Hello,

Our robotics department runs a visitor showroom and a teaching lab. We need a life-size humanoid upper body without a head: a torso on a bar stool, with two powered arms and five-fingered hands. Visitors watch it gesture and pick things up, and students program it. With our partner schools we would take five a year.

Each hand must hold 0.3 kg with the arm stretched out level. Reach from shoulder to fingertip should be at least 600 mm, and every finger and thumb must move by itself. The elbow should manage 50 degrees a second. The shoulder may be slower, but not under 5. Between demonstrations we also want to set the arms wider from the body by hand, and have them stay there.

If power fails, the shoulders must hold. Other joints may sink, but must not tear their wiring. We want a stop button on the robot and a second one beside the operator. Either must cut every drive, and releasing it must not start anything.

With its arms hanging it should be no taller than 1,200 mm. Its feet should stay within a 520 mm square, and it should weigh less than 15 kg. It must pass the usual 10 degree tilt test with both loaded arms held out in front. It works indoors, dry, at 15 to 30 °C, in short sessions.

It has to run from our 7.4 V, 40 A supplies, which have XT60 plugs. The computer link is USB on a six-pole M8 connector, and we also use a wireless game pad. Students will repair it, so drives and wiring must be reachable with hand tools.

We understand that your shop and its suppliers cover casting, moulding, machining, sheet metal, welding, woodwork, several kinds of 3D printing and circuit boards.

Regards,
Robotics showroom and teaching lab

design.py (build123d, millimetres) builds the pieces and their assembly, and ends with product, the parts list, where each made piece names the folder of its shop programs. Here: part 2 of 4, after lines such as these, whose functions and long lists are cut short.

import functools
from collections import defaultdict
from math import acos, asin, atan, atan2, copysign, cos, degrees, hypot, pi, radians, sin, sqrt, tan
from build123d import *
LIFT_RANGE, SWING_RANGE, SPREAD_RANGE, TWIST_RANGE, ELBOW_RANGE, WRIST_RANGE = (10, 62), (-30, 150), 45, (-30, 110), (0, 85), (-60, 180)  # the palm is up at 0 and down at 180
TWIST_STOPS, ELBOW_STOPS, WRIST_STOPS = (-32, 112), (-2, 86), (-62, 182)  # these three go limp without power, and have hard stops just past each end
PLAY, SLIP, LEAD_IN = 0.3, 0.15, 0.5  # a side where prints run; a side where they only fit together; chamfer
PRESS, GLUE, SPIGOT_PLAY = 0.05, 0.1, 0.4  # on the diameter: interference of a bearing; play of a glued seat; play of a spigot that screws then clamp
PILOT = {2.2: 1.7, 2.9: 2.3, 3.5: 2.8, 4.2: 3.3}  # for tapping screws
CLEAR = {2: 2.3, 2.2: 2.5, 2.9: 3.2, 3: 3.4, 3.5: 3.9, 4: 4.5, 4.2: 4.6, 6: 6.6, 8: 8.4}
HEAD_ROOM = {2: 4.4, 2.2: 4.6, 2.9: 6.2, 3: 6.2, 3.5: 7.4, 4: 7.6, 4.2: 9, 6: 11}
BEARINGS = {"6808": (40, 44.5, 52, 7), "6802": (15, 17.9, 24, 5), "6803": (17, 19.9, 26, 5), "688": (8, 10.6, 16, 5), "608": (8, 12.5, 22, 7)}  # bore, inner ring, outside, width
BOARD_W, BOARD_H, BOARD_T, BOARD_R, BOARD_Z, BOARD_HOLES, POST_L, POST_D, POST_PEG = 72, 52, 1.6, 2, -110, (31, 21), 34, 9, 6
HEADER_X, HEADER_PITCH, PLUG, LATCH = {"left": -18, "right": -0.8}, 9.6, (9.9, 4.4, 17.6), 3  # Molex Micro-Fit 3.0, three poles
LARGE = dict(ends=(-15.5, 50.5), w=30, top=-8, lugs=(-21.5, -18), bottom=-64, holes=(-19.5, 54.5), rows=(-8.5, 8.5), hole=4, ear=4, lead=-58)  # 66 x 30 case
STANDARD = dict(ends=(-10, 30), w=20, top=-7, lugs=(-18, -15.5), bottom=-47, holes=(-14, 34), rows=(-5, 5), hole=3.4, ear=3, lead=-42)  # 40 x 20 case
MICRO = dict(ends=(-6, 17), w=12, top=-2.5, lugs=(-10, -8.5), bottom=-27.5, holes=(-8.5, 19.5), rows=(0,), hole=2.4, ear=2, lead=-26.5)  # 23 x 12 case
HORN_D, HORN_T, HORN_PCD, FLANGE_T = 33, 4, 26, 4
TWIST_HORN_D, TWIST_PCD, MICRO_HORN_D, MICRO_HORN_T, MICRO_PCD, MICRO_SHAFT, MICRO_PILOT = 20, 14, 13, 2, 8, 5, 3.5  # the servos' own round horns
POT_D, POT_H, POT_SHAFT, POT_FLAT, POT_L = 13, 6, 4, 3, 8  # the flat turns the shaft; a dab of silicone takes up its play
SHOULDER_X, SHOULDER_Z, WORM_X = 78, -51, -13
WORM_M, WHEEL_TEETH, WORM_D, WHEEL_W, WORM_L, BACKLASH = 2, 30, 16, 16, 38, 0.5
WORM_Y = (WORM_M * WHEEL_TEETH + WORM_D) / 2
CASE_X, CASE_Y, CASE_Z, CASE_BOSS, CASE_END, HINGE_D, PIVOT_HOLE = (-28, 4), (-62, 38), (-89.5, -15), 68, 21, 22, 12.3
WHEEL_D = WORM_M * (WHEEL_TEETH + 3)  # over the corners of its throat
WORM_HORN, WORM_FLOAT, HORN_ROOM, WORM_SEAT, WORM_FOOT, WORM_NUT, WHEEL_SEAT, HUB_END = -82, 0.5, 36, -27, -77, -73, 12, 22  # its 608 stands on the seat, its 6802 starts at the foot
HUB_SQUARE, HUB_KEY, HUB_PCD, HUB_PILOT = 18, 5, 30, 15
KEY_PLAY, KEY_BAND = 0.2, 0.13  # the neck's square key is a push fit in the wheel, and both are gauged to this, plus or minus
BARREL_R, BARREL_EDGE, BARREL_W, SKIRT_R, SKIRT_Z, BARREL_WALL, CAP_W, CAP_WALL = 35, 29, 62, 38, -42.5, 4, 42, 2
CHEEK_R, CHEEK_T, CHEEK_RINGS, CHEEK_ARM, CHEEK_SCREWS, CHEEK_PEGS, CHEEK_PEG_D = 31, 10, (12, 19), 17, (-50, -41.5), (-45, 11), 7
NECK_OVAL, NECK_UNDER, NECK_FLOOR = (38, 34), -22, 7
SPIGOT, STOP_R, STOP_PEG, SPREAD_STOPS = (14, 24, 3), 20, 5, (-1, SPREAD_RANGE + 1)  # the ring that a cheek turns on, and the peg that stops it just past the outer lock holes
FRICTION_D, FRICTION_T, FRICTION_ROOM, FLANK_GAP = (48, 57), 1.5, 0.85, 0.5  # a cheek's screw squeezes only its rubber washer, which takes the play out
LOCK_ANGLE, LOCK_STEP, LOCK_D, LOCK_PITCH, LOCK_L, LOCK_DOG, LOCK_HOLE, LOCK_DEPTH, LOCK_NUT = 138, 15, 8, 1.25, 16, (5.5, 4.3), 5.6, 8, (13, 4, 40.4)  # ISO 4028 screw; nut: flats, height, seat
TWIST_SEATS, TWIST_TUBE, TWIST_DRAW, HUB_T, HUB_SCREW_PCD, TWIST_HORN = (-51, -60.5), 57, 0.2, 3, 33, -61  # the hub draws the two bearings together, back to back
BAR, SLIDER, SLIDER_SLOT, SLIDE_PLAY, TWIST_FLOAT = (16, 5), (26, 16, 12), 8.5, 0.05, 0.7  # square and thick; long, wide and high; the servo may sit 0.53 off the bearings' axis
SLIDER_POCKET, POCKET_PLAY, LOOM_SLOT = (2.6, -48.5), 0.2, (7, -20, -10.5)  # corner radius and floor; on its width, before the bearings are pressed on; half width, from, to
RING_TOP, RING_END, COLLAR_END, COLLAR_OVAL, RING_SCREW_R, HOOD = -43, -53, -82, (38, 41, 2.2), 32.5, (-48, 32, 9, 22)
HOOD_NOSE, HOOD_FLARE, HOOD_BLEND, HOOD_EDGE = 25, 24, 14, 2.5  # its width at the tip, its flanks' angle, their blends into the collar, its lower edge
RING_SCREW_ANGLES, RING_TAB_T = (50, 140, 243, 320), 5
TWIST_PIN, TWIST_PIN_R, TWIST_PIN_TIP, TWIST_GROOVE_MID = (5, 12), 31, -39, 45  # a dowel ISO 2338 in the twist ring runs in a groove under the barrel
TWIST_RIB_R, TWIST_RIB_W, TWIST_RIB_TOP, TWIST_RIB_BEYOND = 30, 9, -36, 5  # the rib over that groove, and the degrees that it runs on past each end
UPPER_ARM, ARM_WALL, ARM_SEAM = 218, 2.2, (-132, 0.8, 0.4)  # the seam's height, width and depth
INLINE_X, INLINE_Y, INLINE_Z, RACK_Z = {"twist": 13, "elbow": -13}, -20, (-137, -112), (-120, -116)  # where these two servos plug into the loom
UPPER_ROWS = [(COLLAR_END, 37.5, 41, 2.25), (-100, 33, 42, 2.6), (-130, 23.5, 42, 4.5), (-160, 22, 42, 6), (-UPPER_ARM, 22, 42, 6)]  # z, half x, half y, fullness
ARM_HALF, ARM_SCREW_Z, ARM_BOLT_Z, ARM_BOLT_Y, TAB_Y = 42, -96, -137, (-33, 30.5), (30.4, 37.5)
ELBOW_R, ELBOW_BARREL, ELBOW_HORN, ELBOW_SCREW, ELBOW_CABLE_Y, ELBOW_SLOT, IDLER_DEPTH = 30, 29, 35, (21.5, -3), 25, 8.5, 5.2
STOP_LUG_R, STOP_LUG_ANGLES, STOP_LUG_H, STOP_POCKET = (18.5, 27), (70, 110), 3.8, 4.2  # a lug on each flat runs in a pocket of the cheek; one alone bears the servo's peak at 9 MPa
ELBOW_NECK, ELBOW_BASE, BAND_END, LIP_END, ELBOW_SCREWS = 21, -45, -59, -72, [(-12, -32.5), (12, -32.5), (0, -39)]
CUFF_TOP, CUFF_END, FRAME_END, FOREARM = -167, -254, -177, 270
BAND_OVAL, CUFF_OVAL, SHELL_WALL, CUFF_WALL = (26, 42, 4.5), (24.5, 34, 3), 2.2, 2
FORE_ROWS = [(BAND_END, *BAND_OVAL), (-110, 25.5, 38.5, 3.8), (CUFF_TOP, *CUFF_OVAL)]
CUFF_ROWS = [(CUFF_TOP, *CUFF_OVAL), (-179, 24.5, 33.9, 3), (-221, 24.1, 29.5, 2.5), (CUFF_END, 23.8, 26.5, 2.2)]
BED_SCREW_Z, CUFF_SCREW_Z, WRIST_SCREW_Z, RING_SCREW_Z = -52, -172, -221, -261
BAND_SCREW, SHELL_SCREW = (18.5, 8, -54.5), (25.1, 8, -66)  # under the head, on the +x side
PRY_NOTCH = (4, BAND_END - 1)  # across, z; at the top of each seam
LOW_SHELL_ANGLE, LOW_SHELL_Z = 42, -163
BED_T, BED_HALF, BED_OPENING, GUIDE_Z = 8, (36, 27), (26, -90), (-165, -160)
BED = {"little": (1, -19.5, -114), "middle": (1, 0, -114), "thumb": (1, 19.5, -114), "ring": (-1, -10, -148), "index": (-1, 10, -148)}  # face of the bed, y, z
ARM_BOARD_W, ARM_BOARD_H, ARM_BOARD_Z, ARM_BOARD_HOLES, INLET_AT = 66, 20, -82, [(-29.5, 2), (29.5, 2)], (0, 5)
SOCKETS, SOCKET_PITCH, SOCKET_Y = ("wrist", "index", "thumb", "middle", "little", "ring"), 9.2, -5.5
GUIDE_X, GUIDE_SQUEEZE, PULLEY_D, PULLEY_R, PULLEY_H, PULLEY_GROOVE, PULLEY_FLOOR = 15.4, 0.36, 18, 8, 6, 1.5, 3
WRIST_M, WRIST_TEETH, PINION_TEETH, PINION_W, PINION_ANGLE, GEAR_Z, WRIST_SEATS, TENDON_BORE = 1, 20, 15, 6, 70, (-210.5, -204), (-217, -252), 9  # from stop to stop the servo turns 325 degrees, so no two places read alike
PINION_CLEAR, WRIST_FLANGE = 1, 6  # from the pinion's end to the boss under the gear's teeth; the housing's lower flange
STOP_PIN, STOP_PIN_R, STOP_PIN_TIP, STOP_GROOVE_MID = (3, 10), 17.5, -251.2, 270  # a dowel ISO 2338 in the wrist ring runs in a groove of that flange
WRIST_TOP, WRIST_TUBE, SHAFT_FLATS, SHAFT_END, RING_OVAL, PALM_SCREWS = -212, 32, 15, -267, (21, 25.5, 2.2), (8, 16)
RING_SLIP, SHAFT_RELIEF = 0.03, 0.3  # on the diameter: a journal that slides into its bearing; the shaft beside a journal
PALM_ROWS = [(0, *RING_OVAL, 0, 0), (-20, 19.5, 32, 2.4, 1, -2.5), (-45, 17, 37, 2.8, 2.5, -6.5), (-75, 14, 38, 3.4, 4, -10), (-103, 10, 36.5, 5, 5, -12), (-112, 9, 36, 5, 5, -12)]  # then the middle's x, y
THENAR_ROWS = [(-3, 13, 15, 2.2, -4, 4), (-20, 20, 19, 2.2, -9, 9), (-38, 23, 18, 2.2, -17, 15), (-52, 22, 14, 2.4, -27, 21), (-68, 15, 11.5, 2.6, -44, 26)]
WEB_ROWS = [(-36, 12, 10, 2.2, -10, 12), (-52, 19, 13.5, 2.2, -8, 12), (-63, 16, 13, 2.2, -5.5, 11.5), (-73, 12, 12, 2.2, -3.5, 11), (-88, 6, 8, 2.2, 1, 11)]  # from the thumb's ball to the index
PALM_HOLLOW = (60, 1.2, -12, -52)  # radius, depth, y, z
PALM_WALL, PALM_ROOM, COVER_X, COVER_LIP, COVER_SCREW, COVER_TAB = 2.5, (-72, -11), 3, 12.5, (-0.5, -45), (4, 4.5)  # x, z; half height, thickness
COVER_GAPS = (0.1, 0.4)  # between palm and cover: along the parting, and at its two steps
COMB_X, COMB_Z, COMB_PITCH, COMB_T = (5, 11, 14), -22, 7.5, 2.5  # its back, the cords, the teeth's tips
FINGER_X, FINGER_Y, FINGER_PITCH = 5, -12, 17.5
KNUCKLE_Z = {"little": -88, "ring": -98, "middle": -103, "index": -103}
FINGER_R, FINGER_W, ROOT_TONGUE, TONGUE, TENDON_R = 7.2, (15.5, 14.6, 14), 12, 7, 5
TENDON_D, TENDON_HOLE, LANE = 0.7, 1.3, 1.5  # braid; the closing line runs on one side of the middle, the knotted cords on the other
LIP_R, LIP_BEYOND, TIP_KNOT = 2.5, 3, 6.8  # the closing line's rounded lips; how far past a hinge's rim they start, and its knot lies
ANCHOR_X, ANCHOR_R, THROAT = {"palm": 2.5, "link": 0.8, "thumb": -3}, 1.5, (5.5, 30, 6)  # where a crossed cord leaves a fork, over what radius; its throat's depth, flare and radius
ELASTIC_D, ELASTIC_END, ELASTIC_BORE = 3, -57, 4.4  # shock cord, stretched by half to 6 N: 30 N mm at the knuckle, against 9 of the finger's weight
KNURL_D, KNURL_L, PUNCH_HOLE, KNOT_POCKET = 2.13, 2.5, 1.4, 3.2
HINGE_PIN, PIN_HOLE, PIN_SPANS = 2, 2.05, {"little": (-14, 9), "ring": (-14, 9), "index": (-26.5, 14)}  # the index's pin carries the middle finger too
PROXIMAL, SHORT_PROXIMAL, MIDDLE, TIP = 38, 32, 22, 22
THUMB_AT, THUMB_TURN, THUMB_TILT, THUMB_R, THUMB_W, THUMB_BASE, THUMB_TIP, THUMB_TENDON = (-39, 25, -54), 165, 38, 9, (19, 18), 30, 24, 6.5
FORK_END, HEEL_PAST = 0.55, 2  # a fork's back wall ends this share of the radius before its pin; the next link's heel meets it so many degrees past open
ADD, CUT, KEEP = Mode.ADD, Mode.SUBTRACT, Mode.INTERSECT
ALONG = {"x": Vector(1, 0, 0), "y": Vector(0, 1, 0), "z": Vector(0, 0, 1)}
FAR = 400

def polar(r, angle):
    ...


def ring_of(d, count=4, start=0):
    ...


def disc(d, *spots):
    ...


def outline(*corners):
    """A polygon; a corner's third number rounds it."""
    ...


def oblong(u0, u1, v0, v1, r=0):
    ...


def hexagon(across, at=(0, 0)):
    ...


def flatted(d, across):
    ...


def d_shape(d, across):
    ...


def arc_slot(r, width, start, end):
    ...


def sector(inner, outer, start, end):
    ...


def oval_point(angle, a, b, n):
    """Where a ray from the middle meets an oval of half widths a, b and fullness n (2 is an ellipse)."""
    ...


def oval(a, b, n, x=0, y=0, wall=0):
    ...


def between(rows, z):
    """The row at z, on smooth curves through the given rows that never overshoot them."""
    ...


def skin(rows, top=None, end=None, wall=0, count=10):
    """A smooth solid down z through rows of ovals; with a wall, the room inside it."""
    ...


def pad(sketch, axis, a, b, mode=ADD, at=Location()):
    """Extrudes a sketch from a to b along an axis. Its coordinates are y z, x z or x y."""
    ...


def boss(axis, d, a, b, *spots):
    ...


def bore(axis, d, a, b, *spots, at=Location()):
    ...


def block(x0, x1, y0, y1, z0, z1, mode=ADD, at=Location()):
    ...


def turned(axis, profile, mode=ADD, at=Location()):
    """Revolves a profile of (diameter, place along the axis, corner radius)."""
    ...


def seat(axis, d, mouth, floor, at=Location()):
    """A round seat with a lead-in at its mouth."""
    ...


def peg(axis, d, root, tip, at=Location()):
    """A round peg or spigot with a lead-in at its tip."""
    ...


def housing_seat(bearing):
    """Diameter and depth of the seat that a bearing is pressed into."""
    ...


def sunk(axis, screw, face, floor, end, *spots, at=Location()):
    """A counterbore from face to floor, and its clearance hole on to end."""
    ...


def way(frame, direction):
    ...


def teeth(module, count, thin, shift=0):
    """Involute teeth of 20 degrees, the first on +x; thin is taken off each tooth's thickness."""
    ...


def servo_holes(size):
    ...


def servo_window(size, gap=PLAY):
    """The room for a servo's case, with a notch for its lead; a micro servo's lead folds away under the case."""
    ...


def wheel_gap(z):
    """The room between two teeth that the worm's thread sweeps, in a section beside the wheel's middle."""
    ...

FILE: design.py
@functools.cache
def make_worm_wheel():
    """z along the block's x, 0 in the worm's plane."""
    big, small = BEARINGS["6808"], BEARINGS["6802"]
    lid, journal, end = CASE_X[0] - WORM_X, WHEEL_SEAT - WORM_X, HUB_END - WORM_X
    gap = Solid.make_loft([wheel_gap((WHEEL_W + 0.4) * k / 8) for k in range(-4, 5)])
    with BuildPart() as wheel:  # throated, so that two teeth bear along their width
        boss("z", WHEEL_D, -WHEEL_W / 2, WHEEL_W / 2)
        Torus(WORM_Y, WORM_D / 2 - WORM_M, mode=CUT)
        for first in (0.5, 1.5):
            with PolarLocations(0, WHEEL_TEETH // 2, 360 * first / WHEEL_TEETH):
                add(gap, mode=CUT)
        turned("z", [(0, WHEEL_W / 2), (54, WHEEL_W / 2), (44, WHEEL_W / 2 + 5), (44, journal), (0, journal)])
        peg("z", big[0] + PRESS, journal, end)
        turned("z", [(0, -WHEEL_W / 2), (28, -WHEEL_W / 2), (17.5, lid + 1), (17.5, lid), (0, lid)])
        peg("z", small[0] + PRESS, lid, lid - small[3])
        pad(d_shape(POT_SHAFT + GLUE, POT_FLAT + GLUE), "z", lid - small[3], lid + 2, CUT)
        pad(oblong(-HUB_SQUARE / 2, HUB_SQUARE / 2, -HUB_SQUARE / 2, HUB_SQUARE / 2, 1), "z", end - HUB_KEY - 0.5, end, CUT)
        bore("z", PILOT[3.5], end - HUB_PILOT, end, *ring_of(HUB_PCD))
    return wheel.part


# ================================================================ Shoulder

NECK_BACK, FLANK = HUB_END - SHOULDER_X, BARREL_W / 2
LOCK_HOLES = [LOCK_ANGLE - spread for spread in range(0, SPREAD_RANGE + 1, LOCK_STEP)]
SPIGOT_END = TWIST_SEATS[1] + TWIST_DRAW


def radial(angle):
    """z points out from the shoulder's centre, at an angle from +x toward +z; x lies along the hinge."""
    x, z = polar(1, angle)
    return Plane((0, 0, 0), x_dir=(0, 1, 0), z_dir=(x, 0, z)).location


def neck_oval():
    with BuildSketch() as sketch:
        Ellipse(*NECK_OVAL)
    return sketch.sketch


@functools.cache
def make_shoulder_neck():
    floor, key = NECK_BACK + NECK_FLOOR, (HUB_SQUARE - KEY_PLAY) / 2
    with BuildPart() as neck:
        pad(neck_oval() & oblong(-FLANK, FLANK, NECK_UNDER, FAR), "x", NECK_BACK, -12)
        chamfer(neck.edges().group_by(Axis.X)[0].sort_by(Axis.Z)[-1], 2)
        bore("y", 2 * (BARREL_R + 0.6), -FAR, FAR)
        pad(oblong(-20, 20, -19, 22, 8), "x", floor, 0, CUT)
        pad(oblong(-key, key, -key, key, 1.5), "x", NECK_BACK - HUB_KEY, NECK_BACK)
        chamfer(neck.edges().group_by(Axis.X)[0], LEAD_IN)
        bore("x", CLEAR[3.5], NECK_BACK, floor, *ring_of(HUB_PCD))
        pad(hexagon(LOCK_NUT[0] + SLIP), "z", 0, LOCK_NUT[2], CUT, radial(LOCK_ANGLE))  # for the screw that locks the spread
        bore("z", CLEAR[LOCK_D], 0, FAR, at=radial(LOCK_ANGLE))
        for side in (-1, 1):
            bore("y", PILOT[2.9], side * FLANK, side * (FLANK - 10), *[(x, 0) for x in CHEEK_SCREWS])
            bore("y", CHEEK_PEG_D + SPIGOT_PLAY, side * FLANK, side * (FLANK - 4.5), *[(CHEEK_PEGS[0], k * CHEEK_PEGS[1]) for k in (-1, 1)])
    return neck.part


@functools.cache
def make_shoulder_cheek():
    """The cheek on the +y flank; the other is the same, turned over."""
    face, (r0, r1) = FLANK + CHEEK_T, CHEEK_RINGS
    with BuildPart() as cheek:
        pad(neck_oval() & oblong(FLANK, FAR, -CHEEK_ARM, CHEEK_ARM), "x", NECK_BACK, -10)
        turned("y", [(0, FLANK), (2 * CHEEK_R, FLANK), (2 * CHEEK_R, face, 3.5), (2 * r1 + 1, face), (2 * r1 - 1, face - 1.6), (2 * r1 - 4, face - 1.6), (2 * r1 - 5, face - 0.4),
                     (2 * r0 + 2, face - 0.4), (2 * r0 + 1, face - 1.6), (2 * r0 - 1.5, face - 1.6), (2 * r0 - 2.5, face), (0, face)])
        sunk("y", 4, face, face - 4.5, FLANK)
        pad(disc(SPIGOT[1] + PLAY) - disc(SPIGOT[0] - PLAY), "y", FLANK, FLANK + SPIGOT[2] + FLANK_GAP, CUT)
        pad(disc(FRICTION_D[1] + 1) - disc(FRICTION_D[0] - PLAY), "y", FLANK, FLANK + FRICTION_ROOM, CUT)
        half = (SPREAD_STOPS[1] - SPREAD_STOPS[0]) / 2 - degrees(PLAY / STOP_R)
        pad(arc_slot(STOP_R, STOP_PEG + 2 * PLAY, 180 - half, 180 + half), "y", FLANK, FLANK + SPIGOT[2] + FLANK_GAP, CUT)
        pad(oblong(CHEEK_SCREWS[0] - 3.5, CHEEK_SCREWS[1] + 3.5, -3.5, 3.5, 3.4), "y", FLANK + 4, face, CUT)
        bore("y", CLEAR[2.9], FLANK, face, *[(x, 0) for x in CHEEK_SCREWS])
        for side in (-1, 1):
            block(NECK_BACK, -CHEEK_R - 1, FLANK + 4.4, face, side * 8.5, side * 10.5, CUT)
            peg("y", CHEEK_PEG_D, FLANK, FLANK - 4, Pos(CHEEK_PEGS[0], 0, side * CHEEK_PEGS[1]))
    return cheek.part


@functools.cache
def make_friction_washer():
    with BuildPart() as washer:
        pad(disc(FRICTION_D[1]) - disc(FRICTION_D[0]), "z", 0, FRICTION_T)
    return washer.part


@functools.cache
def bell(wall=0, flank=FLANK):
    """The crowned barrel on its skirt; with a wall, the same inside."""
    with BuildPart() as form:
        with BuildSketch():  # the crown
            with BuildLine():
                ThreePointArc((BARREL_EDGE - wall, -FLANK), (BARREL_R - wall, 0), (BARREL_EDGE - wall, FLANK))
                Polyline((BARREL_EDGE - wall, FLANK), (0, FLANK), (0, -FLANK), (BARREL_EDGE - wall, -FLANK))
            make_face()
        revolve(axis=Axis.Y)
        turned("z", [(0, 0), (2 * (BARREL_R - 2.5 - wall), 0), (2 * (SKIRT_R - wall), SKIRT_Z), (0, SKIRT_Z)], at=Rot(0, 0, 180))
        if wall:
            block(-FAR, FAR, -flank, flank, SKIRT_Z + 3.5, FAR, KEEP)
    return form.part


def loom_slot(open_to=0):
    """The loom's way through the twist joint, wide enough for its plugs."""
    half, far, near = LOOM_SLOT
    return oblong(-half, half, far - open_to, near, 3)


def slider_pocket():
    """Two outlines: the first guides the slider along x by the ends of its sides; the second widens the middle, where the bar floats along y."""
    r, wide, bar = SLIDER_POCKET[0], (SLIDER[1] + POCKET_PLAY) / 2, BAR[0] / 2 + TWIST_FLOAT
    long = SLIDER[0] / 2 + TWIST_FLOAT + r
    return oblong(-long, long, -wide, wide, r), oblong(-BAR[0] / 2 - r, BAR[0] / 2 + r, -bar - 0.1, bar + 0.1, r)


def twist_pin_at(hand):
    """The ring has a hole for each arm; the pin is in the middle of its groove when the twist is in the middle of its range."""
    return polar(TWIST_PIN_R, TWIST_GROOVE_MID - hand * (sum(TWIST_RANGE) / 2 - 90))


@functools.cache
def make_shoulder_barrel():
    (bore_d, *_, width), flank = BEARINGS["6808"], FLANK - FLANK_GAP
    with BuildPart() as ledge:  # the recess for the cap, which leaves a groove on each side
        block(5, FAR, -CAP_W / 2 - 2.5, CAP_W / 2 + 2.5, SKIRT_Z + 4, FAR)
        add(bell(CAP_WALL), mode=CUT)
    with BuildPart() as barrel:
        add(bell())
        for side in (-1, 1):
            bore("y", 2 * CHEEK_R + 1.2, side * flank, side * FAR)
        add(bell(BARREL_WALL, flank - 4), mode=CUT)
        add(ledge.part, mode=CUT)
        pad(oblong(-CAP_W / 2 + 4, CAP_W / 2 - 4, SKIRT_Z + 10, 21, 6), "x", 0, FAR, CUT)
        pad(oblong(-FAR, -10, NECK_UNDER - 1.5, 0) - disc(2 * BARREL_R + 0.2), "y", -FAR, FAR, CUT)
        pad(oblong(-25, 25, SKIRT_Z + 3.5, NECK_UNDER - 1, 6), "x", -FAR, -12, CUT)  # where the loom comes in
        for side in (-1, 1):
            pad(disc(SPIGOT[1]) - disc(SPIGOT[0]), "y", side * flank, side * (FLANK + SPIGOT[2]))
            x, z = polar(STOP_R, 180 - SPREAD_RANGE / 2)
            peg("y", STOP_PEG, side * flank, side * (FLANK + SPIGOT[2]), Pos(x, 0, z))
            boss("y", 15, side * (FLANK - 9), side * (FLANK - 3))
            pad(hexagon(7 + SLIP), "y", side * (FLANK - 9), side * (FLANK - 5), CUT)
        bore("y", CLEAR[4], -FAR, FAR)
        pad(arc_slot(BARREL_R - 4.5, 5, LOCK_HOLES[-1] - 3, LOCK_HOLES[0] + 5), "y", -6, 6)  # a rib behind the holes that the lock screw enters
        for angle in LOCK_HOLES:
            seat("z", LOCK_HOLE, BARREL_R, BARREL_R - LOCK_DEPTH, radial(angle))
        half = (TWIST_STOPS[1] - TWIST_STOPS[0]) / 2 - degrees(PLAY / TWIST_PIN_R)
        start, end = TWIST_GROOVE_MID - half, TWIST_GROOVE_MID + half
        pad(arc_slot(TWIST_RIB_R, TWIST_RIB_W, start - TWIST_RIB_BEYOND, end + TWIST_RIB_BEYOND), "z", SKIRT_Z, TWIST_RIB_TOP)
        pad(arc_slot(TWIST_PIN_R, TWIST_PIN[0] + 2 * PLAY, start, end), "z", SKIRT_Z, TWIST_PIN_TIP + LEAD_IN, CUT)  # its ends are the twist's stops
        boss("z", 44, SKIRT_Z, TWIST_SEATS[0] + width)
        peg("z", bore_d + PRESS, TWIST_SEATS[0] + width, SPIGOT_END)
        pad(loom_slot(), "z", SKIRT_Z, SKIRT_Z + 4, CUT)
        pad(loom_slot(open_to=6), "z", SPIGOT_END, SKIRT_Z, CUT)
        pad(Sketch() + slider_pocket(), "z", SPIGOT_END, SLIDER_POCKET[1], CUT)
        chamfer(barrel.faces().sort_by(Axis.Z)[0].inner_wires()[0].edges(), LEAD_IN)
        bore("z", PILOT[2.9], SPIGOT_END, SPIGOT_END + 11, *ring_of(HUB_SCREW_PCD, 4, 45))
    return barrel.part


@functools.cache
def make_shoulder_cap():
    with BuildPart() as cap:
        add(bell())
        add(bell(CAP_WALL - 0.1), mode=CUT)
        block(5 + SLIP, FAR, -CAP_W / 2, CAP_W / 2, SKIRT_Z + 4 + SLIP, FAR, KEEP)
    return cap.part


# ================================================================ Upper arm

TWIST_SERVO = Pos(0, 0, TWIST_HORN) * Rot(0, 0, 90)
AT_ELBOW = Pos(0, 0, -UPPER_ARM)
ELBOW_SERVO = AT_ELBOW * Plane((0, ELBOW_HORN, 0), x_dir=(0, 0, 1), z_dir=(0, 1, 0)).location
RING_SCREWS = [polar(RING_SCREW_R, angle) for angle in RING_SCREW_ANGLES]


def hood_room(wall=2.2):
    """The inside of the bulge that holds the loom's slack."""
    x, width, r, turn = HOOD
    return Rot(0, 0, turn) * oblong(x + wall, -10, wall - width / 2, width / 2 - wall, r - wall)


def collar_plan():
    """The oval with the hood blended into it."""
    (x, _, r, turn), (u, v), tip, ring = HOOD, polar(30, HOOD_FLARE), HOOD_NOSE / 2, oval(*COLLAR_OVAL)
    hood = Rot(0, 0, turn) * outline((x, tip, r), (x, -tip, r), (x + u, -tip - v), (x + u, tip + v))
    plan = (hood + ring).faces()[0]
    return plan.fillet_2d(HOOD_BLEND, [corner for corner in plan.vertices() if max(ring.distance_to(corner), hood.distance_to(corner)) < 0.01])


@functools.cache
def make_twist_ring():
    outer, width = housing_seat("6808")
    with BuildPart() as ring:
        pad(collar_plan(), "z", RING_END, RING_TOP)
        chamfer(ring.edges().group_by(Axis.Z)[0], 0.6)
        peg("z", TWIST_TUBE, RING_END, TWIST_SEATS[1])
        seat("z", outer, RING_TOP, TWIST_SEATS[0])
        seat("z", outer, TWIST_SEATS[1], TWIST_SEATS[1] + width)
        bore("z", outer - 4, TWIST_SEATS[1], RING_TOP)
        bore("z", PILOT[2.9], RING_END, RING_TOP - 1.2, *RING_SCREWS)
        for hand in (-1, 1):
            seat("z", TWIST_PIN[0] + GLUE, RING_TOP, TWIST_PIN_TIP - TWIST_PIN[1], Pos(*twist_pin_at(hand)))
    return ring.part


@functools.cache
def make_twist_hub():
    top, (long, wide, _), bar = TWIST_SEATS[1], SLIDER, BAR[0] / 2 + TWIST_FLOAT + PLAY
    with BuildPart() as hub:  # draws the lower bearing's inner ring up
        peg("z", 44, top, top - HUB_T)
        pad(disc(TWIST_HORN_D + 2) + oblong(-long / 2 - 1.2, long / 2 + 1.2, -wide / 2 - PLAY, wide / 2 + PLAY, 1) + oblong(-bar, bar, -bar, bar, 0.5) + loom_slot(), "z", top - HUB_T, top, CUT)
        bore("z", CLEAR[2.9], top - HUB_T, top, *ring_of(HUB_SCREW_PCD, 4, 45))
    return hub.part


@functools.cache
def make_twist_bar():
    """Screwed to the twist servo's horn. Its drawn sides, which face x, drive the slider."""
    square, thick = BAR
    with BuildPart() as bar:
        block(-square / 2, square / 2, -square / 2, square / 2, 0, thick)
        bore("z", CLEAR[3], 0, thick, *ring_of(TWIST_PCD, 4, 45))
    return bar.part


@functools.cache
def make_twist_slider():
    """The middle of an Oldham coupling: it straddles the bar and slides on it along y, and in the barrel's pocket along x, where it bears with 7 MPa at the peak."""
    (long, wide, high), slot = SLIDER, BAR[0] + SLIDE_PLAY
    with BuildPart() as slider:
        block(-long / 2, long / 2, -wide / 2, wide / 2, 0, high)
        block(-slot / 2, slot / 2, -wide, wide, 0, SLIDER_SLOT, CUT)
        chamfer(slider.edges().filter_by(Axis.Y).group_by(Axis.Z)[0].sort_by(Axis.X)[1:3], LEAD_IN)
    return slider.part


@functools.cache
def make_collar():
    floor = TWIST_HORN + STANDARD["lugs"][0]
    with BuildPart() as collar:
        pad(collar_plan(), "z", COLLAR_END + 0.5, RING_END)
        fillet(collar.edges().group_by(Axis.Z)[0], HOOD_EDGE)
        pad(oval(*COLLAR_OVAL), "z", COLLAR_END, RING_END)
        pad(oval(*COLLAR_OVAL, wall=2.6), "z", floor, RING_END, CUT)
        pad(hood_room(), "z", floor, RING_END, CUT)
        for angle in RING_SCREW_ANGLES:  # these centre the collar on the twist ring's tube
            pad(oblong((TWIST_TUBE + SLIP) / 2, hypot(*oval_point(angle, *COLLAR_OVAL)) - 1.2, -5, 5), "z", RING_END - RING_TAB_T, RING_END, at=Rot(0, 0, angle))
        pad(oval(*between(UPPER_ROWS, COLLAR_END - 3.5)[1:], wall=ARM_WALL + PLAY) - oval(*UPPER_ROWS[0][1:], wall=6), "z", COLLAR_END - 3, COLLAR_END)
        for side in (-1, 1):
            block(-10, 10, side * TAB_Y[1], side * ARM_HALF, COLLAR_END - 3, COLLAR_END, CUT)
            pad(outline((-9, COLLAR_END), (-9, ARM_SCREW_Z - 6, 4), (9, ARM_SCREW_Z - 6, 4), (9, COLLAR_END)), "y", side * TAB_Y[0], side * TAB_Y[1])
            bore("y", PILOT[2.9], side * TAB_Y[0], side * TAB_Y[1], (0, ARM_SCREW_Z))
        block(-9, 9, -19.5, -10, COLLAR_END - 6, COLLAR_END)
        pad(servo_window(STANDARD), "z", STANDARD["bottom"], 0, CUT, TWIST_SERVO)
        block(0, STANDARD["holes"][1] + STANDARD["ear"] + PLAY, -9.3, 9.3, STANDARD["lugs"][0], 20, CUT, TWIST_SERVO)
        bore("z", PILOT[2.9], STANDARD["lugs"][0] - 8.5, STANDARD["lugs"][0], *servo_holes(STANDARD), at=TWIST_SERVO)
        bore("z", CLEAR[2.9], RING_END - RING_TAB_T, RING_END, *RING_SCREWS)
        bore("z", 6.6, COLLAR_END - 3, floor, *RING_SCREWS)  # for the driver
        pad(oblong(-26, -13, -10, 10, 5), "z", COLLAR_END, floor, CUT)  # for the loom
    return collar.part


@functools.cache
def upper_arm_skin():
    with BuildPart() as form:
        add(skin(UPPER_ROWS, count=14))
        z, wide, deep = ARM_SEAM
        pad(disc(FAR) - oval(*between(UPPER_ROWS, z)[1:], wall=deep), "z", z - wide / 2, z + wide / 2, CUT)
        for side in (-1, 1):
            pad(disc(2 * ELBOW_R + 2) + oblong(-FAR, FAR, -FAR, 18), "y", side * (ELBOW_HORN - 0.5), side * FAR, CUT, AT_ELBOW)
        turned("y", [(0, 0.5 - ELBOW_HORN), (2 * ELBOW_BARREL, 0.5 - ELBOW_HORN, 1.5), (2 * ELBOW_BARREL, ELBOW_HORN - 0.5, 1.5), (0, ELBOW_HORN - 0.5)], at=AT_ELBOW)
    return form.part


def upper_arm_half(side):
    """What shell and cover share: the half on that side of y, hollow, with the collar's screw, the through bolt and the elbow's stop lug."""
    inner = ELBOW_HORN - 0.5 - 2.7
    with BuildPart(mode=Mode.PRIVATE) as room:
        add(skin(UPPER_ROWS, COLLAR_END + 1, 2 - UPPER_ARM, ARM_WALL, 14))
        pad(disc(2 * ELBOW_R + 7) + oblong(-FAR, FAR, -FAR, 21), "y", side * inner, side * FAR, CUT, AT_ELBOW)
        pad(disc(2 * (ELBOW_BARREL - ARM_WALL)), "y", -inner, inner, at=AT_ELBOW)
        pad(disc(13, (0, ARM_SCREW_Z)), "y", side * TAB_Y[1], side * FAR, CUT)
        bore("y", 13, -FAR, FAR, (0, ARM_BOLT_Z))
        bore("y", 8.4, -FAR, FAR, ELBOW_SCREW, (ELBOW_SCREW[0] + 4, ELBOW_SCREW[1]), at=AT_ELBOW)
    with BuildPart(mode=Mode.PRIVATE) as lug:
        pad(sector(*STOP_LUG_R, *STOP_LUG_ANGLES), "y", side * (ELBOW_HORN - 1), side * (ELBOW_HORN + STOP_LUG_H), at=AT_ELBOW)
        chamfer(lug.faces().sort_by(Axis.Y)[-1 if side > 0 else 0].edges(), LEAD_IN)
    add(upper_arm_skin())
    block(-FAR, FAR, 0, side * FAR, -FAR, 0, KEEP)
    add(room.part, mode=CUT)
    add(lug.part)
    sunk("y", 2.9, side * FAR, side * (ARM_HALF - 2), side * TAB_Y[0], (0, ARM_SCREW_Z))
    bore("y", CLEAR[4], 0, side * FAR, (0, ARM_BOLT_Z))


@functools.cache
def make_upper_arm_shell():
    (x0, x1), seat_z = LARGE["ends"], LARGE["lugs"][0]
    with BuildPart() as shell:
        upper_arm_half(-1)
        inside = lambda r: disc(2 * r) & oblong(-FAR, x0 - PLAY, -12.5, 12.5)
        pad(inside(ELBOW_BARREL - 1), "z", -ELBOW_HORN - 17, -ELBOW_HORN, at=ELBOW_SERVO)
        pad(inside(ELBOW_BARREL - ARM_WALL - PLAY), "z", -ELBOW_HORN, seat_z, at=ELBOW_SERVO)
        block(x1 + PLAY, x1 + 9, -12.5, 12.5, -ELBOW_HORN - ARM_HALF + 1, seat_z, at=ELBOW_SERVO)
        pad(servo_window(LARGE), "z", LARGE["bottom"], seat_z, CUT, ELBOW_SERVO)
        bore("z", PILOT[3.5], seat_z - 12, seat_z, *servo_holes(LARGE), at=ELBOW_SERVO)
        peg("y", 10, 1 - ELBOW_HORN, -ELBOW_HORN - 0.2, AT_ELBOW)
        peg("y", BEARINGS["688"][0] + PRESS, -ELBOW_HORN, -ELBOW_HORN - IDLER_DEPTH, AT_ELBOW)
        peg("y", 8, 0, 3, Pos(0, 0, ARM_BOLT_Z))
        sunk("y", 4, -FAR, ARM_BOLT_Y[0], 3, (0, ARM_BOLT_Z))
        bore("y", PILOT[2.9], -12, 0, ELBOW_SCREW, at=AT_ELBOW)
        (w, t, _), plan = PLUG, oval(*between(UPPER_ROWS, RACK_Z[0])[1:], wall=ARM_WALL / 3)
        pad(oblong(-FAR, FAR, -FAR, INLINE_Y + t / 2) & plan, "z", *RACK_Z)  # a rack for two plugs
        for x in INLINE_X.values():
            block(x - w / 2 - SLIP, x + w / 2 + SLIP, INLINE_Y - t / 2, 0, *RACK_Z, CUT)
    return shell.part


@functools.cache
def make_upper_arm_cover():
    with BuildPart() as cover:
        upper_arm_half(1)
        bore("y", HORN_D + 2, 20, FAR, at=AT_ELBOW)
        seat("y", 8 + SPIGOT_PLAY, 0, 3.5, Pos(0, 0, ARM_BOLT_Z))
        pad(hexagon(7 + SLIP, (0, ARM_BOLT_Z)), "y", ARM_BOLT_Y[1], FAR, CUT)
        sunk("y", 2.9, FAR, 4, 0, ELBOW_SCREW, at=AT_ELBOW)
        pad(arc_slot(ELBOW_BARREL - 1, 7, 266 - ELBOW_STOPS[1], 274 - ELBOW_STOPS[0]), "y", ELBOW_CABLE_Y - ELBOW_SLOT / 2, ELBOW_CABLE_Y + ELBOW_SLOT / 2, CUT, AT_ELBOW)  # the forearm's lead and its plug
    return cover.part


# ================================================================ Elbow and forearm

HALVES = (Location(), Rot(0, 0, 180))

ON_ARM_BOARD = Plane((-BED_T / 2, 0, ARM_BOARD_Z), x_dir=(0, -1, 0), z_dir=(-1, 0, 0)).location


def elbow_cheek(side):
    flare = polar(ELBOW_R, -22)
    face = disc(2 * ELBOW_R) + outline(flare, (ELBOW_NECK, -28, 30), (ELBOW_NECK - 1, ELBOW_BASE), (1 - ELBOW_NECK, ELBOW_BASE), (-ELBOW_NECK, -28, 30), (-flare[0], flare[1]))
    with BuildPart(mode=Mode.PRIVATE) as cheek:
        pad(face, "y", side * ELBOW_HORN, side * ARM_HALF)
        rim = cheek.faces().sort_by(Axis.Y)[-1 if side > 0 else 0].edges()
        fillet(rim.filter_by(lambda e: e.center().Z > ELBOW_BASE + 1), 2.5)
        swept = [edge + stop for edge, stop in zip(STOP_LUG_ANGLES, ELBOW_STOPS)]
        pad(sector(STOP_LUG_R[0] - PLAY, STOP_LUG_R[1] + PLAY, *swept), "y", side * ELBOW_HORN, side * (ELBOW_HORN + STOP_POCKET), CUT)  # its ends are the elbow's stops
    add(cheek.part)


@functools.cache
def make_elbow_housing():
    with BuildPart() as housing:
        pad(oval(*BAND_OVAL), "z", BAND_END, ELBOW_BASE)
        chamfer(housing.edges().group_by(Axis.Z)[-1], 1.2)
        pad(oval(*between(FORE_ROWS, LIP_END)[1:], wall=SHELL_WALL + 0.2), "z", LIP_END, BAND_END)
        pad(oblong(1 - ELBOW_NECK, ELBOW_NECK - 1, ELBOW_BASE, -26) - disc(2 * ELBOW_R), "y", -ELBOW_HORN, ELBOW_HORN)
        elbow_cheek(1)
        pad(oblong(-15, 15, -31, 31, 8), "z", LIP_END, ELBOW_BASE - 1, CUT)
        pad(oblong(-15, 15, -22, 31, 8), "z", ELBOW_BASE - 1, -33.5, CUT)
        block(-BED_T / 2 - SLIP / 2, BED_T / 2 + SLIP / 2, -BED_HALF[0] - SLIP / 2, BED_HALF[0] + SLIP / 2, LIP_END, ELBOW_BASE - 1, CUT)
        pad(oblong(-6, 6, ELBOW_CABLE_Y - ELBOW_SLOT / 2, ELBOW_CABLE_Y + ELBOW_SLOT / 2, 2), "z", ELBOW_BASE, -20, CUT)
        sunk("y", 3, ARM_HALF, ELBOW_HORN + FLANGE_T, ELBOW_HORN, *ring_of(HORN_PCD))
        bore("y", 8, ELBOW_HORN, ARM_HALF)
        bore("y", PILOT[2.9], -ELBOW_HORN, 11 - ELBOW_HORN, *ELBOW_SCREWS)
        for side in (-1, 1):
            sunk("y", 2.9, side * FAR, side * (ARM_HALF - 3), 0, (0, BED_SCREW_Z))
        for half in HALVES:
            sunk("x", 2.9, FAR, BAND_SCREW[0], 0, BAND_SCREW[1:], at=half)
            bore("x", PILOT[2.9], 0, FAR, SHELL_SCREW[1:], at=half)
    return housing.part


@functools.cache
def make_elbow_cheek():
    with BuildPart() as cheek:
        elbow_cheek(-1)
        seat("y", housing_seat("688")[0], -ELBOW_HORN, -ELBOW_HORN - IDLER_DEPTH)
        bore("y", 13, -ELBOW_HORN, -ELBOW_HORN - 5.6)
        sunk("y", 2.9, -ARM_HALF, 3.5 - ARM_HALF, -ELBOW_HORN, *ELBOW_SCREWS)
    return cheek.part


def on_bed(finger):
    """A finger servo's place in the forearm."""
    face, y, z = BED[finger]
    return Plane((face * (BED_T / 2 - MICRO["lugs"][0]), y, z), x_dir=(0, 0, 1), z_dir=(face, 0, 0)).location


def guide_hole(finger):
    face, y, _ = BED[finger]
    return face * GUIDE_X, y * GUIDE_SQUEEZE


def round_cuff(angle, z, rows=CUFF_ROWS):
    """A frame on the skin of the cuff or the forearm, z outward."""
    a, b, n = between(rows, z)[1:]
    x, y = oval_point(angle, a, b, n)
    out = [copysign(abs(u / half) ** (n - 1) / half, u) for u, half in ((x, a), (y, b))]
    return Plane((x, y, z), x_dir=(0, 0, 1), z_dir=(*out, 0)).location * Pos(0, 0, -0.6)


CUFF_SCREWS = [round_cuff(a, CUFF_SCREW_Z) for a in (48, 132, 228, 312)]
WRIST_SCREWS = [round_cuff(a, WRIST_SCREW_Z) for a in (0, 90, 180, 270)]
LOW_SHELL_SCREW = round_cuff(LOW_SHELL_ANGLE, LOW_SHELL_Z, FORE_ROWS)
WRIST_LEAD_AT = (-6.8, 20)


@functools.cache
def make_forearm_frame():
    top, (wide, narrow), (open_y, open_z) = ELBOW_BASE - 1, BED_HALF, BED_OPENING
    (_, band_y, band_z), (lead_x, lead_y) = BAND_SCREW, WRIST_LEAD_AT
    with BuildPart() as frame:  # the bed of the five digit servos and their board, and the tendons' guide
        pad(oval(*CUFF_OVAL, wall=SHELL_WALL + 0.1), "z", FRAME_END, GUIDE_Z[1])
        pad(oblong(-17, 17, -10, 10, 5), "z", FRAME_END, GUIDE_Z[0], CUT)
        pad(oblong(-8.5, 8.5, -25, 25, 3), "z", FRAME_END, GUIDE_Z[0], CUT)
        pad(oblong(-13, 13, 0, 24, 2), "z", FRAME_END, FRAME_END + 2, CUT)  # for the wrist servo
        half = [(narrow, GUIDE_Z[1]), (wide - 3, -108), (wide, LIP_END), (wide, top - 1), (wide - 1, top), (wide - 12, top), (wide - 12, band_z + 4)]
        pad(outline(*half, *[(-y, *rest) for y, *rest in half[::-1]]) - oblong(-open_y, open_y, open_z, band_z - 4, 3), "x", -BED_T / 2, BED_T / 2)
        block(-BED_T, BED_T, 20, 29, top - 4, top, CUT)
        for side in HALVES:
            peg("x", 8, 0, 15 - SLIP / 2, side * Pos(0, band_y, band_z))
            bore("x", PILOT[2.9], BED_T / 2, FAR, (band_y, band_z), at=side)
            bore("z", PILOT[2.9], -10.5, 0, at=side * LOW_SHELL_SCREW)
        for finger in BED:
            pad(servo_window(MICRO, 0.2), "z", MICRO["bottom"], 0, CUT, on_bed(finger))
            bore("z", PILOT[2.2], MICRO["bottom"], 0, *servo_holes(MICRO), at=on_bed(finger))
            bore("z", 3.6, FRAME_END, GUIDE_Z[1], guide_hole(finger))
        block(lead_x - 2.8, -BED_T / 2, lead_y - 4.5, lead_y + 4.5, FRAME_END, GUIDE_Z[1], CUT)  # passes the wrist servo's plug
        bore("z", PILOT[2.2], -BED_T, 0, *ARM_BOARD_HOLES, at=ON_ARM_BOARD)
        for side in (-1, 1):
            bore("y", PILOT[2.9], side * wide, side * (wide - 11), (0, BED_SCREW_Z))
        for screw in CUFF_SCREWS:
            bore("z", PILOT[2.9], -10.5, 0, at=screw)
    return frame.part


def arm_socket(servo):
    return (SOCKETS.index(servo) - (len(SOCKETS) - 1) / 2) * SOCKET_PITCH, SOCKET_Y


@functools.cache
def make_forearm_board():
    with BuildPart() as board:
        pad(oblong(-ARM_BOARD_W / 2, ARM_BOARD_W / 2, -ARM_BOARD_H / 2, ARM_BOARD_H / 2, BOARD_R), "z", 0, BOARD_T)
        bore("z", CLEAR[2.2], 0, BOARD_T, *ARM_BOARD_HOLES)
    return board.part


@functools.cache
def make_forearm_shell():
    """The half on +x; the other is the same, turned half round. Each lifts off by itself, over pulleys and plugs."""
    with BuildPart() as shell:
        add(skin(FORE_ROWS))
        add(skin(FORE_ROWS, BAND_END + 1, CUFF_TOP - 1, SHELL_WALL), mode=CUT)
        block(0.25, FAR, -FAR, FAR, -FAR, 0, KEEP)
        bore("y", PRY_NOTCH[0], -FAR, FAR, (0, PRY_NOTCH[1]))
        sunk("x", 2.9, FAR, SHELL_SCREW[0], 0, SHELL_SCREW[1:])
        sunk("z", 2.9, 5, 0, -6, at=LOW_SHELL_SCREW)
    return shell.part


@functools.cache
def make_cuff():
    with BuildPart() as cuff:
        add(skin(CUFF_ROWS, count=14))
        add(skin(CUFF_ROWS, CUFF_TOP + 1, CUFF_END - 1, CUFF_WALL, 14), mode=CUT)
        for screw in CUFF_SCREWS + WRIST_SCREWS:
            sunk("z", 2.9, 5, 0, -6, at=screw)
    return cuff.part


@functools.cache
def make_pulley():
    """z = 0 on the servo's horn. The line is knotted in a hole at the groove's root; half a spare turn of the servo takes up 25 mm of slack."""
    low, high, root = PULLEY_GROOVE - PULLEY_H / 2, PULLEY_GROOVE + PULLEY_H / 2, 2 * PULLEY_R - 0.8
    rim = [(d, PULLEY_GROOVE + z) for d, z in ((PULLEY_D, -1.5), (root, -0.5), (root, 0.5), (PULLEY_D, 1.5))]
    with BuildPart() as pulley:
        turned("z", [(0, low), (PULLEY_D, low), *rim, (PULLEY_D, high), (0, high)])
        seat("z", MICRO_HORN_D + SLIP, low, 0)
        sunk("z", 2, high, PULLEY_FLOOR, 0, *ring_of(MICRO_PCD, 2, 90))
        bore("z", TENDON_HOLE, PULLEY_GROOVE - 0.5, high, (PULLEY_R - 0.6, 0))
    return pulley.part


# ================================================================ Wrist

PINION_AT = polar(WRIST_M * (WRIST_TEETH + PINION_TEETH) / 2, PINION_ANGLE)
WRIST_SERVO = Plane((*PINION_AT, GEAR_Z[0] + PINION_CLEAR + PINION_W), x_dir=(-1, 0, 0), z_dir=(0, 0, -1)).location


def stop_pin_at(hand):
    """The ring has a hole for each hand; the pin is in the middle of its groove when the wrist is in the middle of its range."""
    return polar(STOP_PIN_R, STOP_GROOVE_MID - hand * sum(WRIST_RANGE) / 2)


@functools.cache
def make_wrist_housing():
    outer, width = housing_seat("6803")
    lugs, (x0, x1) = MICRO["lugs"][1], MICRO["ends"]
    shelf = WRIST_TOP - WRIST_SERVO.position.Z
    with BuildPart() as housing:
        add(skin(CUFF_ROWS, WRIST_TOP, WRIST_SCREW_Z - 4, CUFF_WALL + 0.2, 4))
        add(skin(CUFF_ROWS, CUFF_END + WRIST_FLANGE, CUFF_END, CUFF_WALL + 0.25, 2))
        boss("z", WRIST_TUBE, CUFF_END, WRIST_TOP)
        pad(outline((x0 - 7, -5.5), (x0 - 0.2, -5.5), (x0 - 0.2, 3), (x0 - 4.5, 3), (x0 - 7, 0)), "z", lugs, -shelf, at=WRIST_SERVO)
        pad(oblong(x1 + 0.2, x1 + 5.2, -5.5, 3), "z", lugs, -shelf, at=WRIST_SERVO)
        room = WRIST_M * (PINION_TEETH + 2) / 2 + 0.7
        block(-room, room, -room, room, MICRO["top"] + 0.2, -shelf, CUT, WRIST_SERVO)
        bore("z", WRIST_M * (WRIST_TEETH + 2) + 1.2, WRIST_TOP, GEAR_Z[1] + 20)
        bore("z", PILOT[2.2], lugs, lugs + 6, *servo_holes(MICRO), at=WRIST_SERVO)
        seat("z", outer, WRIST_TOP, WRIST_SEATS[0])
        bore("z", outer + 0.4, WRIST_TOP, GEAR_Z[1] + 20)
        seat("z", outer, CUFF_END, WRIST_SEATS[1] + width)
        bore("z", outer - 3, CUFF_END, WRIST_TOP)
        half = (WRIST_STOPS[1] - WRIST_STOPS[0]) / 2 - degrees(PLAY / STOP_PIN_R)
        pad(arc_slot(STOP_PIN_R, STOP_PIN[0] + 2 * PLAY, STOP_GROOVE_MID - half, STOP_GROOVE_MID + half), "z", CUFF_END, STOP_PIN_TIP + LEAD_IN, CUT)  # its ends are the wrist's stops
        for screw in WRIST_SCREWS:
            bore("z", PILOT[2.9], -10.2, 0, at=screw)
    return housing.part


@functools.cache
def make_wrist_gear():
    d, *_, width = BEARINGS["6803"]
    with BuildPart() as gear:  # hollow for the tendons
        pad(teeth(WRIST_M, WRIST_TEETH, 0.15), "z", *GEAR_Z)
        boss("z", 19.5, WRIST_TOP, GEAR_Z[0])
        peg("z", d + PRESS, WRIST_TOP, WRIST_SEATS[0] - LEAD_IN)
        peg("z", d - SHAFT_RELIEF, WRIST_TOP, SHAFT_END)
        peg("z", d - RING_SLIP, WRIST_SEATS[1] + width, WRIST_SEATS[1] - LEAD_IN)  # slides through the upper bearing
        pad(disc(d + 1) - flatted(d + 1, SHAFT_FLATS), "z", SHAFT_END, CUFF_END - 2, CUT)
        turned("z", [(0, GEAR_Z[1]), (TENDON_BORE + 3.5, GEAR_Z[1]), (TENDON_BORE, GEAR_Z[1] - 3, 4), (TENDON_BORE, SHAFT_END), (0, SHAFT_END)], CUT)
        bore("x", PILOT[2.9], -d, d, (0, RING_SCREW_Z))
    return gear.part


@functools.cache
def make_wrist_pinion():
    with BuildPart() as pinion:
        pad(teeth(WRIST_M, PINION_TEETH, 0.15), "z", 0, PINION_W)
        peg("z", MICRO_PILOT - SLIP, 0, -1.2)
        bore("z", CLEAR[2], 0, PINION_W, *ring_of(MICRO_PCD, 2))
    return pinion.part


PALM_SCREW_SPOTS = [(u * PALM_SCREWS[0], v * PALM_SCREWS[1]) for u in (-1, 1) for v in (-1, 1)]
RING_SCREW_X, RING_FLOOR = 17.5, 4


@functools.cache
def make_wrist_ring():
    d, top = BEARINGS["6803"][0], CUFF_END - 0.6
    with BuildPart() as ring:
        pad(oval(*RING_OVAL), "z", -FOREARM, top)
        chamfer(ring.edges().group_by(Axis.Z)[-1], 0.6)
        boss("z", 19.6, top, WRIST_SEATS[1])
        bore("z", d + SPIGOT_PLAY, CUFF_END - 2.2, WRIST_SEATS[1])
        pad(flatted(d - SHAFT_RELIEF + SPIGOT_PLAY, SHAFT_FLATS + PLAY), "z", SHAFT_END - PLAY, CUFF_END, CUT)
        bore("z", TENDON_BORE + 1, -FOREARM, SHAFT_END)
        sunk("z", 2.9, top, RING_FLOOR - FOREARM, -FOREARM, *PALM_SCREW_SPOTS)
        for side in (-1, 1):
            bore("x", HEAD_ROOM[2.9], side * RING_SCREW_X, side * FAR, (0, RING_SCREW_Z))
            bore("x", PILOT[2.9], 0, side * FAR, (0, RING_SCREW_Z))
            seat("z", STOP_PIN[0] + GLUE, top, STOP_PIN_TIP - STOP_PIN[1], Pos(*stop_pin_at(side)))
    return ring.part


# ================================================================ Hand

THUMB_FRAME = Pos(*THUMB_AT) * Rot(0, 0, THUMB_TURN) * Rot(0, -THUMB_TILT, 0)
THUMB_RUN, THUMB_MOUTH, MOUTH_ROOM = 46, 35, 8  # of the cords' holes and of the closing line's, from the thumb's hinge back into the palm; the room over a bell mouth
THUMB_CORD = Pos(THUMB_TENDON, 0, THUMB_R) * Rot(0, -degrees(atan2(THUMB_TENDON, THUMB_RUN - THUMB_R)), 0)  # z up the bore for the thumb's elastic cord


def knuckle(finger):
    return Pos(FINGER_X, FINGER_Y + FINGER_PITCH * (list(KNUCKLE_Z).index(finger) - 1.5), KNUCKLE_Z[finger])


def lip_at(r):
    """From a hinge to where the closing line's lips start, the same on both sides, so that each bends it by half of the hinge's angle."""
    return r + LIP_BEYOND


def lip_lean(tendon):
    """From a link's middle line to the centres of its lips, and their radius at the middle of the line."""
    return tendon + TENDON_HOLE / 2 + LIP_R, LIP_R + TENDON_D / 2


def take_up(r, tendon, angle):
    """The closing line that a hinge takes up as it bends. The line spans from lip to lip: a finger's lever grows from 5.3 straight to 10.2 at 92 degrees."""
    (across, rho), half = lip_lean(tendon), radians(angle) / 2
    return 2 * (across * sin(half) + lip_at(r) * (1 - cos(half)) - rho * half) if angle > 0 else 2 * tendon * half


def lane(sketch, y, at=Location()):
    """A cord's square channel, from its outline in x z."""
    pad(sketch, "y", y - TENDON_HOLE / 2, y + TENDON_HOLE / 2, CUT, at)


def closing_way(tendon, lips, top, end):
    """The closing line's channel from top to end. It is open toward the palm, but for the bridge between the two lips' heights, whose ends are rounded."""
    wall, (upper, lower) = -tendon - TENDON_HOLE / 2, lips
    return oblong(-3 * tendon, TENDON_HOLE + wall, end, top) - outline((-FAR, upper + LIP_R), (wall, upper + LIP_R, LIP_R), (wall, lower - LIP_R, LIP_R), (-FAR, lower - LIP_R))


def anchor_way(r, x, start):
    """From its knot at start, a crossed cord comes out of a fork at x, over a rounded edge, and so lies on the next link's drum from the top. The hinge is at the origin."""
    (x0, z0), half, floor = start, TENDON_HOLE / 2, r + 0.9
    lean = lambda z: x + (x0 - x) * (z - floor) / (z0 - floor)
    return outline((x0 - half, z0), (x - half, floor, ANCHOR_R), (x - 4, floor), (x - 4, r - 1), (lean(r - 1) + half, r - 1), (x0 + half, z0))


def swing_room(r, toward):
    """What the next segment sweeps round a hinge, in x z; toward is 1 if the piece itself lies above the hinge, -1 if below."""
    reach = 3 * r
    return disc(2 * (r + PLAY)) + oblong(-reach, reach, -toward * reach, toward * r * FORK_END) + oblong(-reach, 0, 0, toward * (r + 0.9))


def knuckle_fork(frame, r, band, reach):
    """Rounds the palm to a fork for one digit's root."""
    beyond = oblong(-reach, reach, -3 * reach, 2) + oblong(-reach, -r, 0, r + 1.5)
    pad(beyond - disc(2 * r) - oblong(-r, r, 0, 3), "y", *band, CUT, frame)
    pad(swing_room(r, 1), "y", -ROOT_TONGUE / 2 - PLAY, ROOT_TONGUE / 2 + PLAY, CUT, frame)


@functools.cache
def hand_body():
    with BuildPart() as hand:
        add(skin(PALM_ROWS, count=12))
        r, deep, y, z = PALM_HOLLOW
        _, a, _, _, x, _ = between(PALM_ROWS, z)
        with Locations((x - a + deep - r, y, z)):
            Sphere(r, rotation=(0, 0, 180), mode=CUT)
        for k, finger in enumerate(KNUCKLE_Z):
            knuckle_fork(knuckle(finger), FINGER_R, (-FINGER_PITCH * (1 if k == 0 else 0.5), FINGER_PITCH * (1 if k == 3 else 0.5)), 16)
        with BuildPart():  # the ball of the thumb
            add(skin(THENAR_ROWS))
            knuckle_fork(THUMB_FRAME, THUMB_R, (-30, 30), 30)
        add(skin(WEB_ROWS))
        add(skin(PALM_ROWS, PALM_ROOM[1], PALM_ROOM[0], PALM_WALL, 8), mode=CUT)
        turned("z", [(0, 0), (TENDON_BORE + 1, 0), (TENDON_BORE + 1, -4), (TENDON_BORE + 9, PALM_ROOM[1] - 0.5), (0, PALM_ROOM[1] - 0.5)], CUT)
        bore("z", PILOT[2.9], -10, 0, *PALM_SCREW_SPOTS)
        for finger, span in PIN_SPANS.items():
            bore("y", PIN_HOLE, *span, at=knuckle(finger))
            bore("y", PUNCH_HOLE, -FAR, FAR, at=knuckle(finger))  # to drive the pin out
        bore("y", PIN_HOLE, -20, 20, at=THUMB_FRAME)
        bore("z", ELASTIC_BORE, -THUMB_R, THUMB_RUN - THUMB_R + 2, at=THUMB_FRAME * THUMB_CORD)
    return hand.part


def back_of_hand(gap=0, step_gap=0):
    """The cover's side of the parting, in x z. It steps up at the wrist and over the knuckles, so that the cover holds no cord and lifts off by itself."""
    (low, high), side, lip = PALM_ROOM, COVER_X + gap, COVER_LIP + gap
    return outline((lip, 1), (lip, high - step_gap), (side, high - step_gap), (side, low + step_gap), (lip, low + step_gap), (lip, -FAR), (FAR, -FAR), (FAR, 1))


def cover_screws():
    """Each edge of the hand, and the y of the face under its screw's head."""
    _, _, b, _, _, y = between(PALM_ROWS, COVER_SCREW[1])
    return [(side, y + side * (b - 1.3)) for side in (-1, 1)]


def comb_slot(finger):
    return (list(KNUCKLE_Z).index(finger) - 1.5) * COMB_PITCH


def bell_mouthed(r, tendon, y, top, at):
    """The closing line's hole in the palm, with a lip all round at both ends."""
    low, high, rim = lip_at(r) - LIP_R, top + PLAY, TENDON_HOLE / 2 + LIP_R
    section = oblong(0, rim - PLAY, low, high + MOUTH_ROOM) - oblong(TENDON_HOLE / 2, FAR, low, high, LIP_R)
    place = at * Pos(-tendon, y, 0)
    revolve(place * Plane.XZ.location * section.face(), Axis(place.position, way(place, ALONG["z"])), mode=CUT)


def palm_piece(hand):
    """Both hands take the same digits, so the palm that is mirrored has its lanes the other way round."""
    (back, cords, tips), half = COMB_X, 2 * COMB_PITCH
    with BuildPart() as palm:
        add(hand_body())
        pad(back_of_hand(), "y", -FAR, FAR, CUT)
        for finger in KNUCKLE_Z:
            floor = PALM_ROOM[0] - KNUCKLE_Z[finger]
            bell_mouthed(FINGER_R, TENDON_R, -hand * LANE, floor, knuckle(finger))
            lane(anchor_way(FINGER_R, ANCHOR_X["palm"], (ANCHOR_X["palm"], floor + 1)), hand * LANE, knuckle(finger))
            bore("z", TENDON_HOLE, 0, floor + 1, (TENDON_R, hand * LANE), at=knuckle(finger))
        bell_mouthed(THUMB_R, THUMB_TENDON, -hand * LANE, THUMB_MOUTH, THUMB_FRAME)
        lane(anchor_way(THUMB_R, ANCHOR_X["thumb"], (ANCHOR_X["thumb"], THUMB_RUN)), hand * LANE, THUMB_FRAME)
        top = PALM_ROOM[1]
        pad(outline((back, top), (back, COMB_Z), (tips, COMB_Z), (tips, COMB_Z + COMB_T), (back + COMB_T, COMB_Z + COMB_T, 1), (back + COMB_T, top)), "y", -half, half)  # the elastic cords' knots sit on this comb
        for finger in KNUCKLE_Z:
            y, room = comb_slot(finger), ELASTIC_D / 2 + 0.1
            pad(outline((cords - room, y - room, 1.2), (tips + 1, y - room), (tips + 1, y + room), (cords - room, y + room, 1.2)), "z", COMB_Z, COMB_Z + COMB_T, CUT)
        for side, y in cover_screws():
            sunk("y", 2.2, side * FAR, y, y - side * PALM_WALL, COVER_SCREW)
    return palm.part


@functools.cache
def make_right_palm():
    return palm_piece(1)


@functools.cache
def make_right_palm_cover():
    (x, z), (high, thick) = COVER_SCREW, COVER_TAB
    with BuildPart() as tabs:
        for side, y in cover_screws():
            block(x - 3, COVER_X + 5, *sorted((y - side * (thick + 2), y + side * 5)), z - high, z + high)
            bore("y", PILOT[2.2], 0, side * FAR, COVER_SCREW)
        add(skin(PALM_ROWS, z + 2 * high, z - 2 * high, PALM_WALL / 2, 4), mode=KEEP)
        with BuildPart(mode=CUT):  # the palm's wall
            block(-FAR, COVER_X + SLIP, -FAR, FAR, z - high, z + high)
            add(skin(PALM_ROWS, z + 2 * high, z - 2 * high, PALM_WALL + SLIP, 4), mode=CUT)
    with BuildPart() as cover:
        add(hand_body())
        pad(back_of_hand(*COVER_GAPS), "y", -FAR, FAR, KEEP)
        add(tabs.part)
    return cover.part


@functools.cache
def make_left_palm():
    return mirror(palm_piece(-1), Plane.XZ)


@functools.cache
def make_left_palm_cover():
    return mirror(make_right_palm_cover(), Plane.XZ)


def knot_depth(r):
    return r + 4


def tip_knot(r):
    return r + TIP_KNOT


def heel(r, width, opened):
    """The square corner on a tongue's back, which keeps its hinge from folding backward; opened is the hinge's angle with the hand open."""
    block(0, r, (r - width) / 2, (width - r) / 2, 0, r * FORK_END, at=Rot(0, HEEL_PAST - opened, 0))


def segment_root(r, tongue, tendon):
    """The tongue at z = 0 with a groove for each lane, whose floor is the cords' drum. The closing line has the -y lane to itself; the holes of the other open into a pocket for the cords' knots."""
    for side in (-1, 1):
        pad(swing_room(r, -1), "y", side * tongue / 2, side * 2 * r, CUT)
        pad((disc(4 * r) - disc(2 * tendon - 0.9)) & oblong(-2 * r, 2 * r, -2, 2 * r), "y", side * (LANE - TENDON_HOLE / 2 - 0.1), side * (LANE + TENDON_HOLE / 2 + 0.1), CUT)
    bore("z", TENDON_HOLE, -knot_depth(r), 0, (tendon, LANE))
    bore("x", KNOT_POCKET, -2 * r, tendon + 1, (LANE + 0.5, -knot_depth(r)))
    bore("y", HINGE_PIN + PLAY, -2 * r, 2 * r)


def crossing(length, tendon):
    """The crossed cord's way through a segment, from the palm's side of one groove to the back of the next: a frame in its middle, and half its length."""
    return Pos(0, 0, -length / 2) * Rot(0, -degrees(asin(2 * tendon / length)), 0), sqrt(length ** 2 / 4 - tendon ** 2)


def segment(length, r, width, tongue, tendon, opened):
    (across, half), (knee, flare, bend), wall = crossing(length, tendon), THROAT, TENDON_HOLE / 2
    with BuildPart() as link:
        pad(oblong(-r, r, -length, 0) + disc(2 * r, (0, 0), (0, -length)), "y", -width / 2, width / 2)
        fillet(link.edges().filter_by(Axis.Y, reverse=True), r * 0.5)
        heel(r, width, opened)
        segment_root(r, tongue, tendon)
        pad(swing_room(r, 1), "y", -TONGUE / 2 - PLAY, TONGUE / 2 + PLAY, CUT, Pos(0, 0, -length))
        lane(closing_way(tendon, (-lip_at(r), lip_at(r) - length), 0, -length), -LANE)
        lane(outline((wall, -half), (wall, half), (-wall, half + knee), (-wall - 2 * knee * tan(radians(flare)), half + knee), (-wall, half - knee, bend), (-wall, -half)), LANE, across)
        if length in (PROXIMAL, SHORT_PROXIMAL):  # the second crossed cord starts here
            lane(anchor_way(r, ANCHOR_X["link"], (-tendon, length - knot_depth(r))), LANE, Pos(0, 0, -length))
        bore("y", PIN_HOLE, -width, width, (0, -length))
        if length == PROXIMAL:  # lets a punch through the ring finger, to the pin of its neighbours
            bore("y", PUNCH_HOLE, -width, width, (0, KNUCKLE_Z["middle"] - KNUCKLE_Z["ring"]))
    return link.part
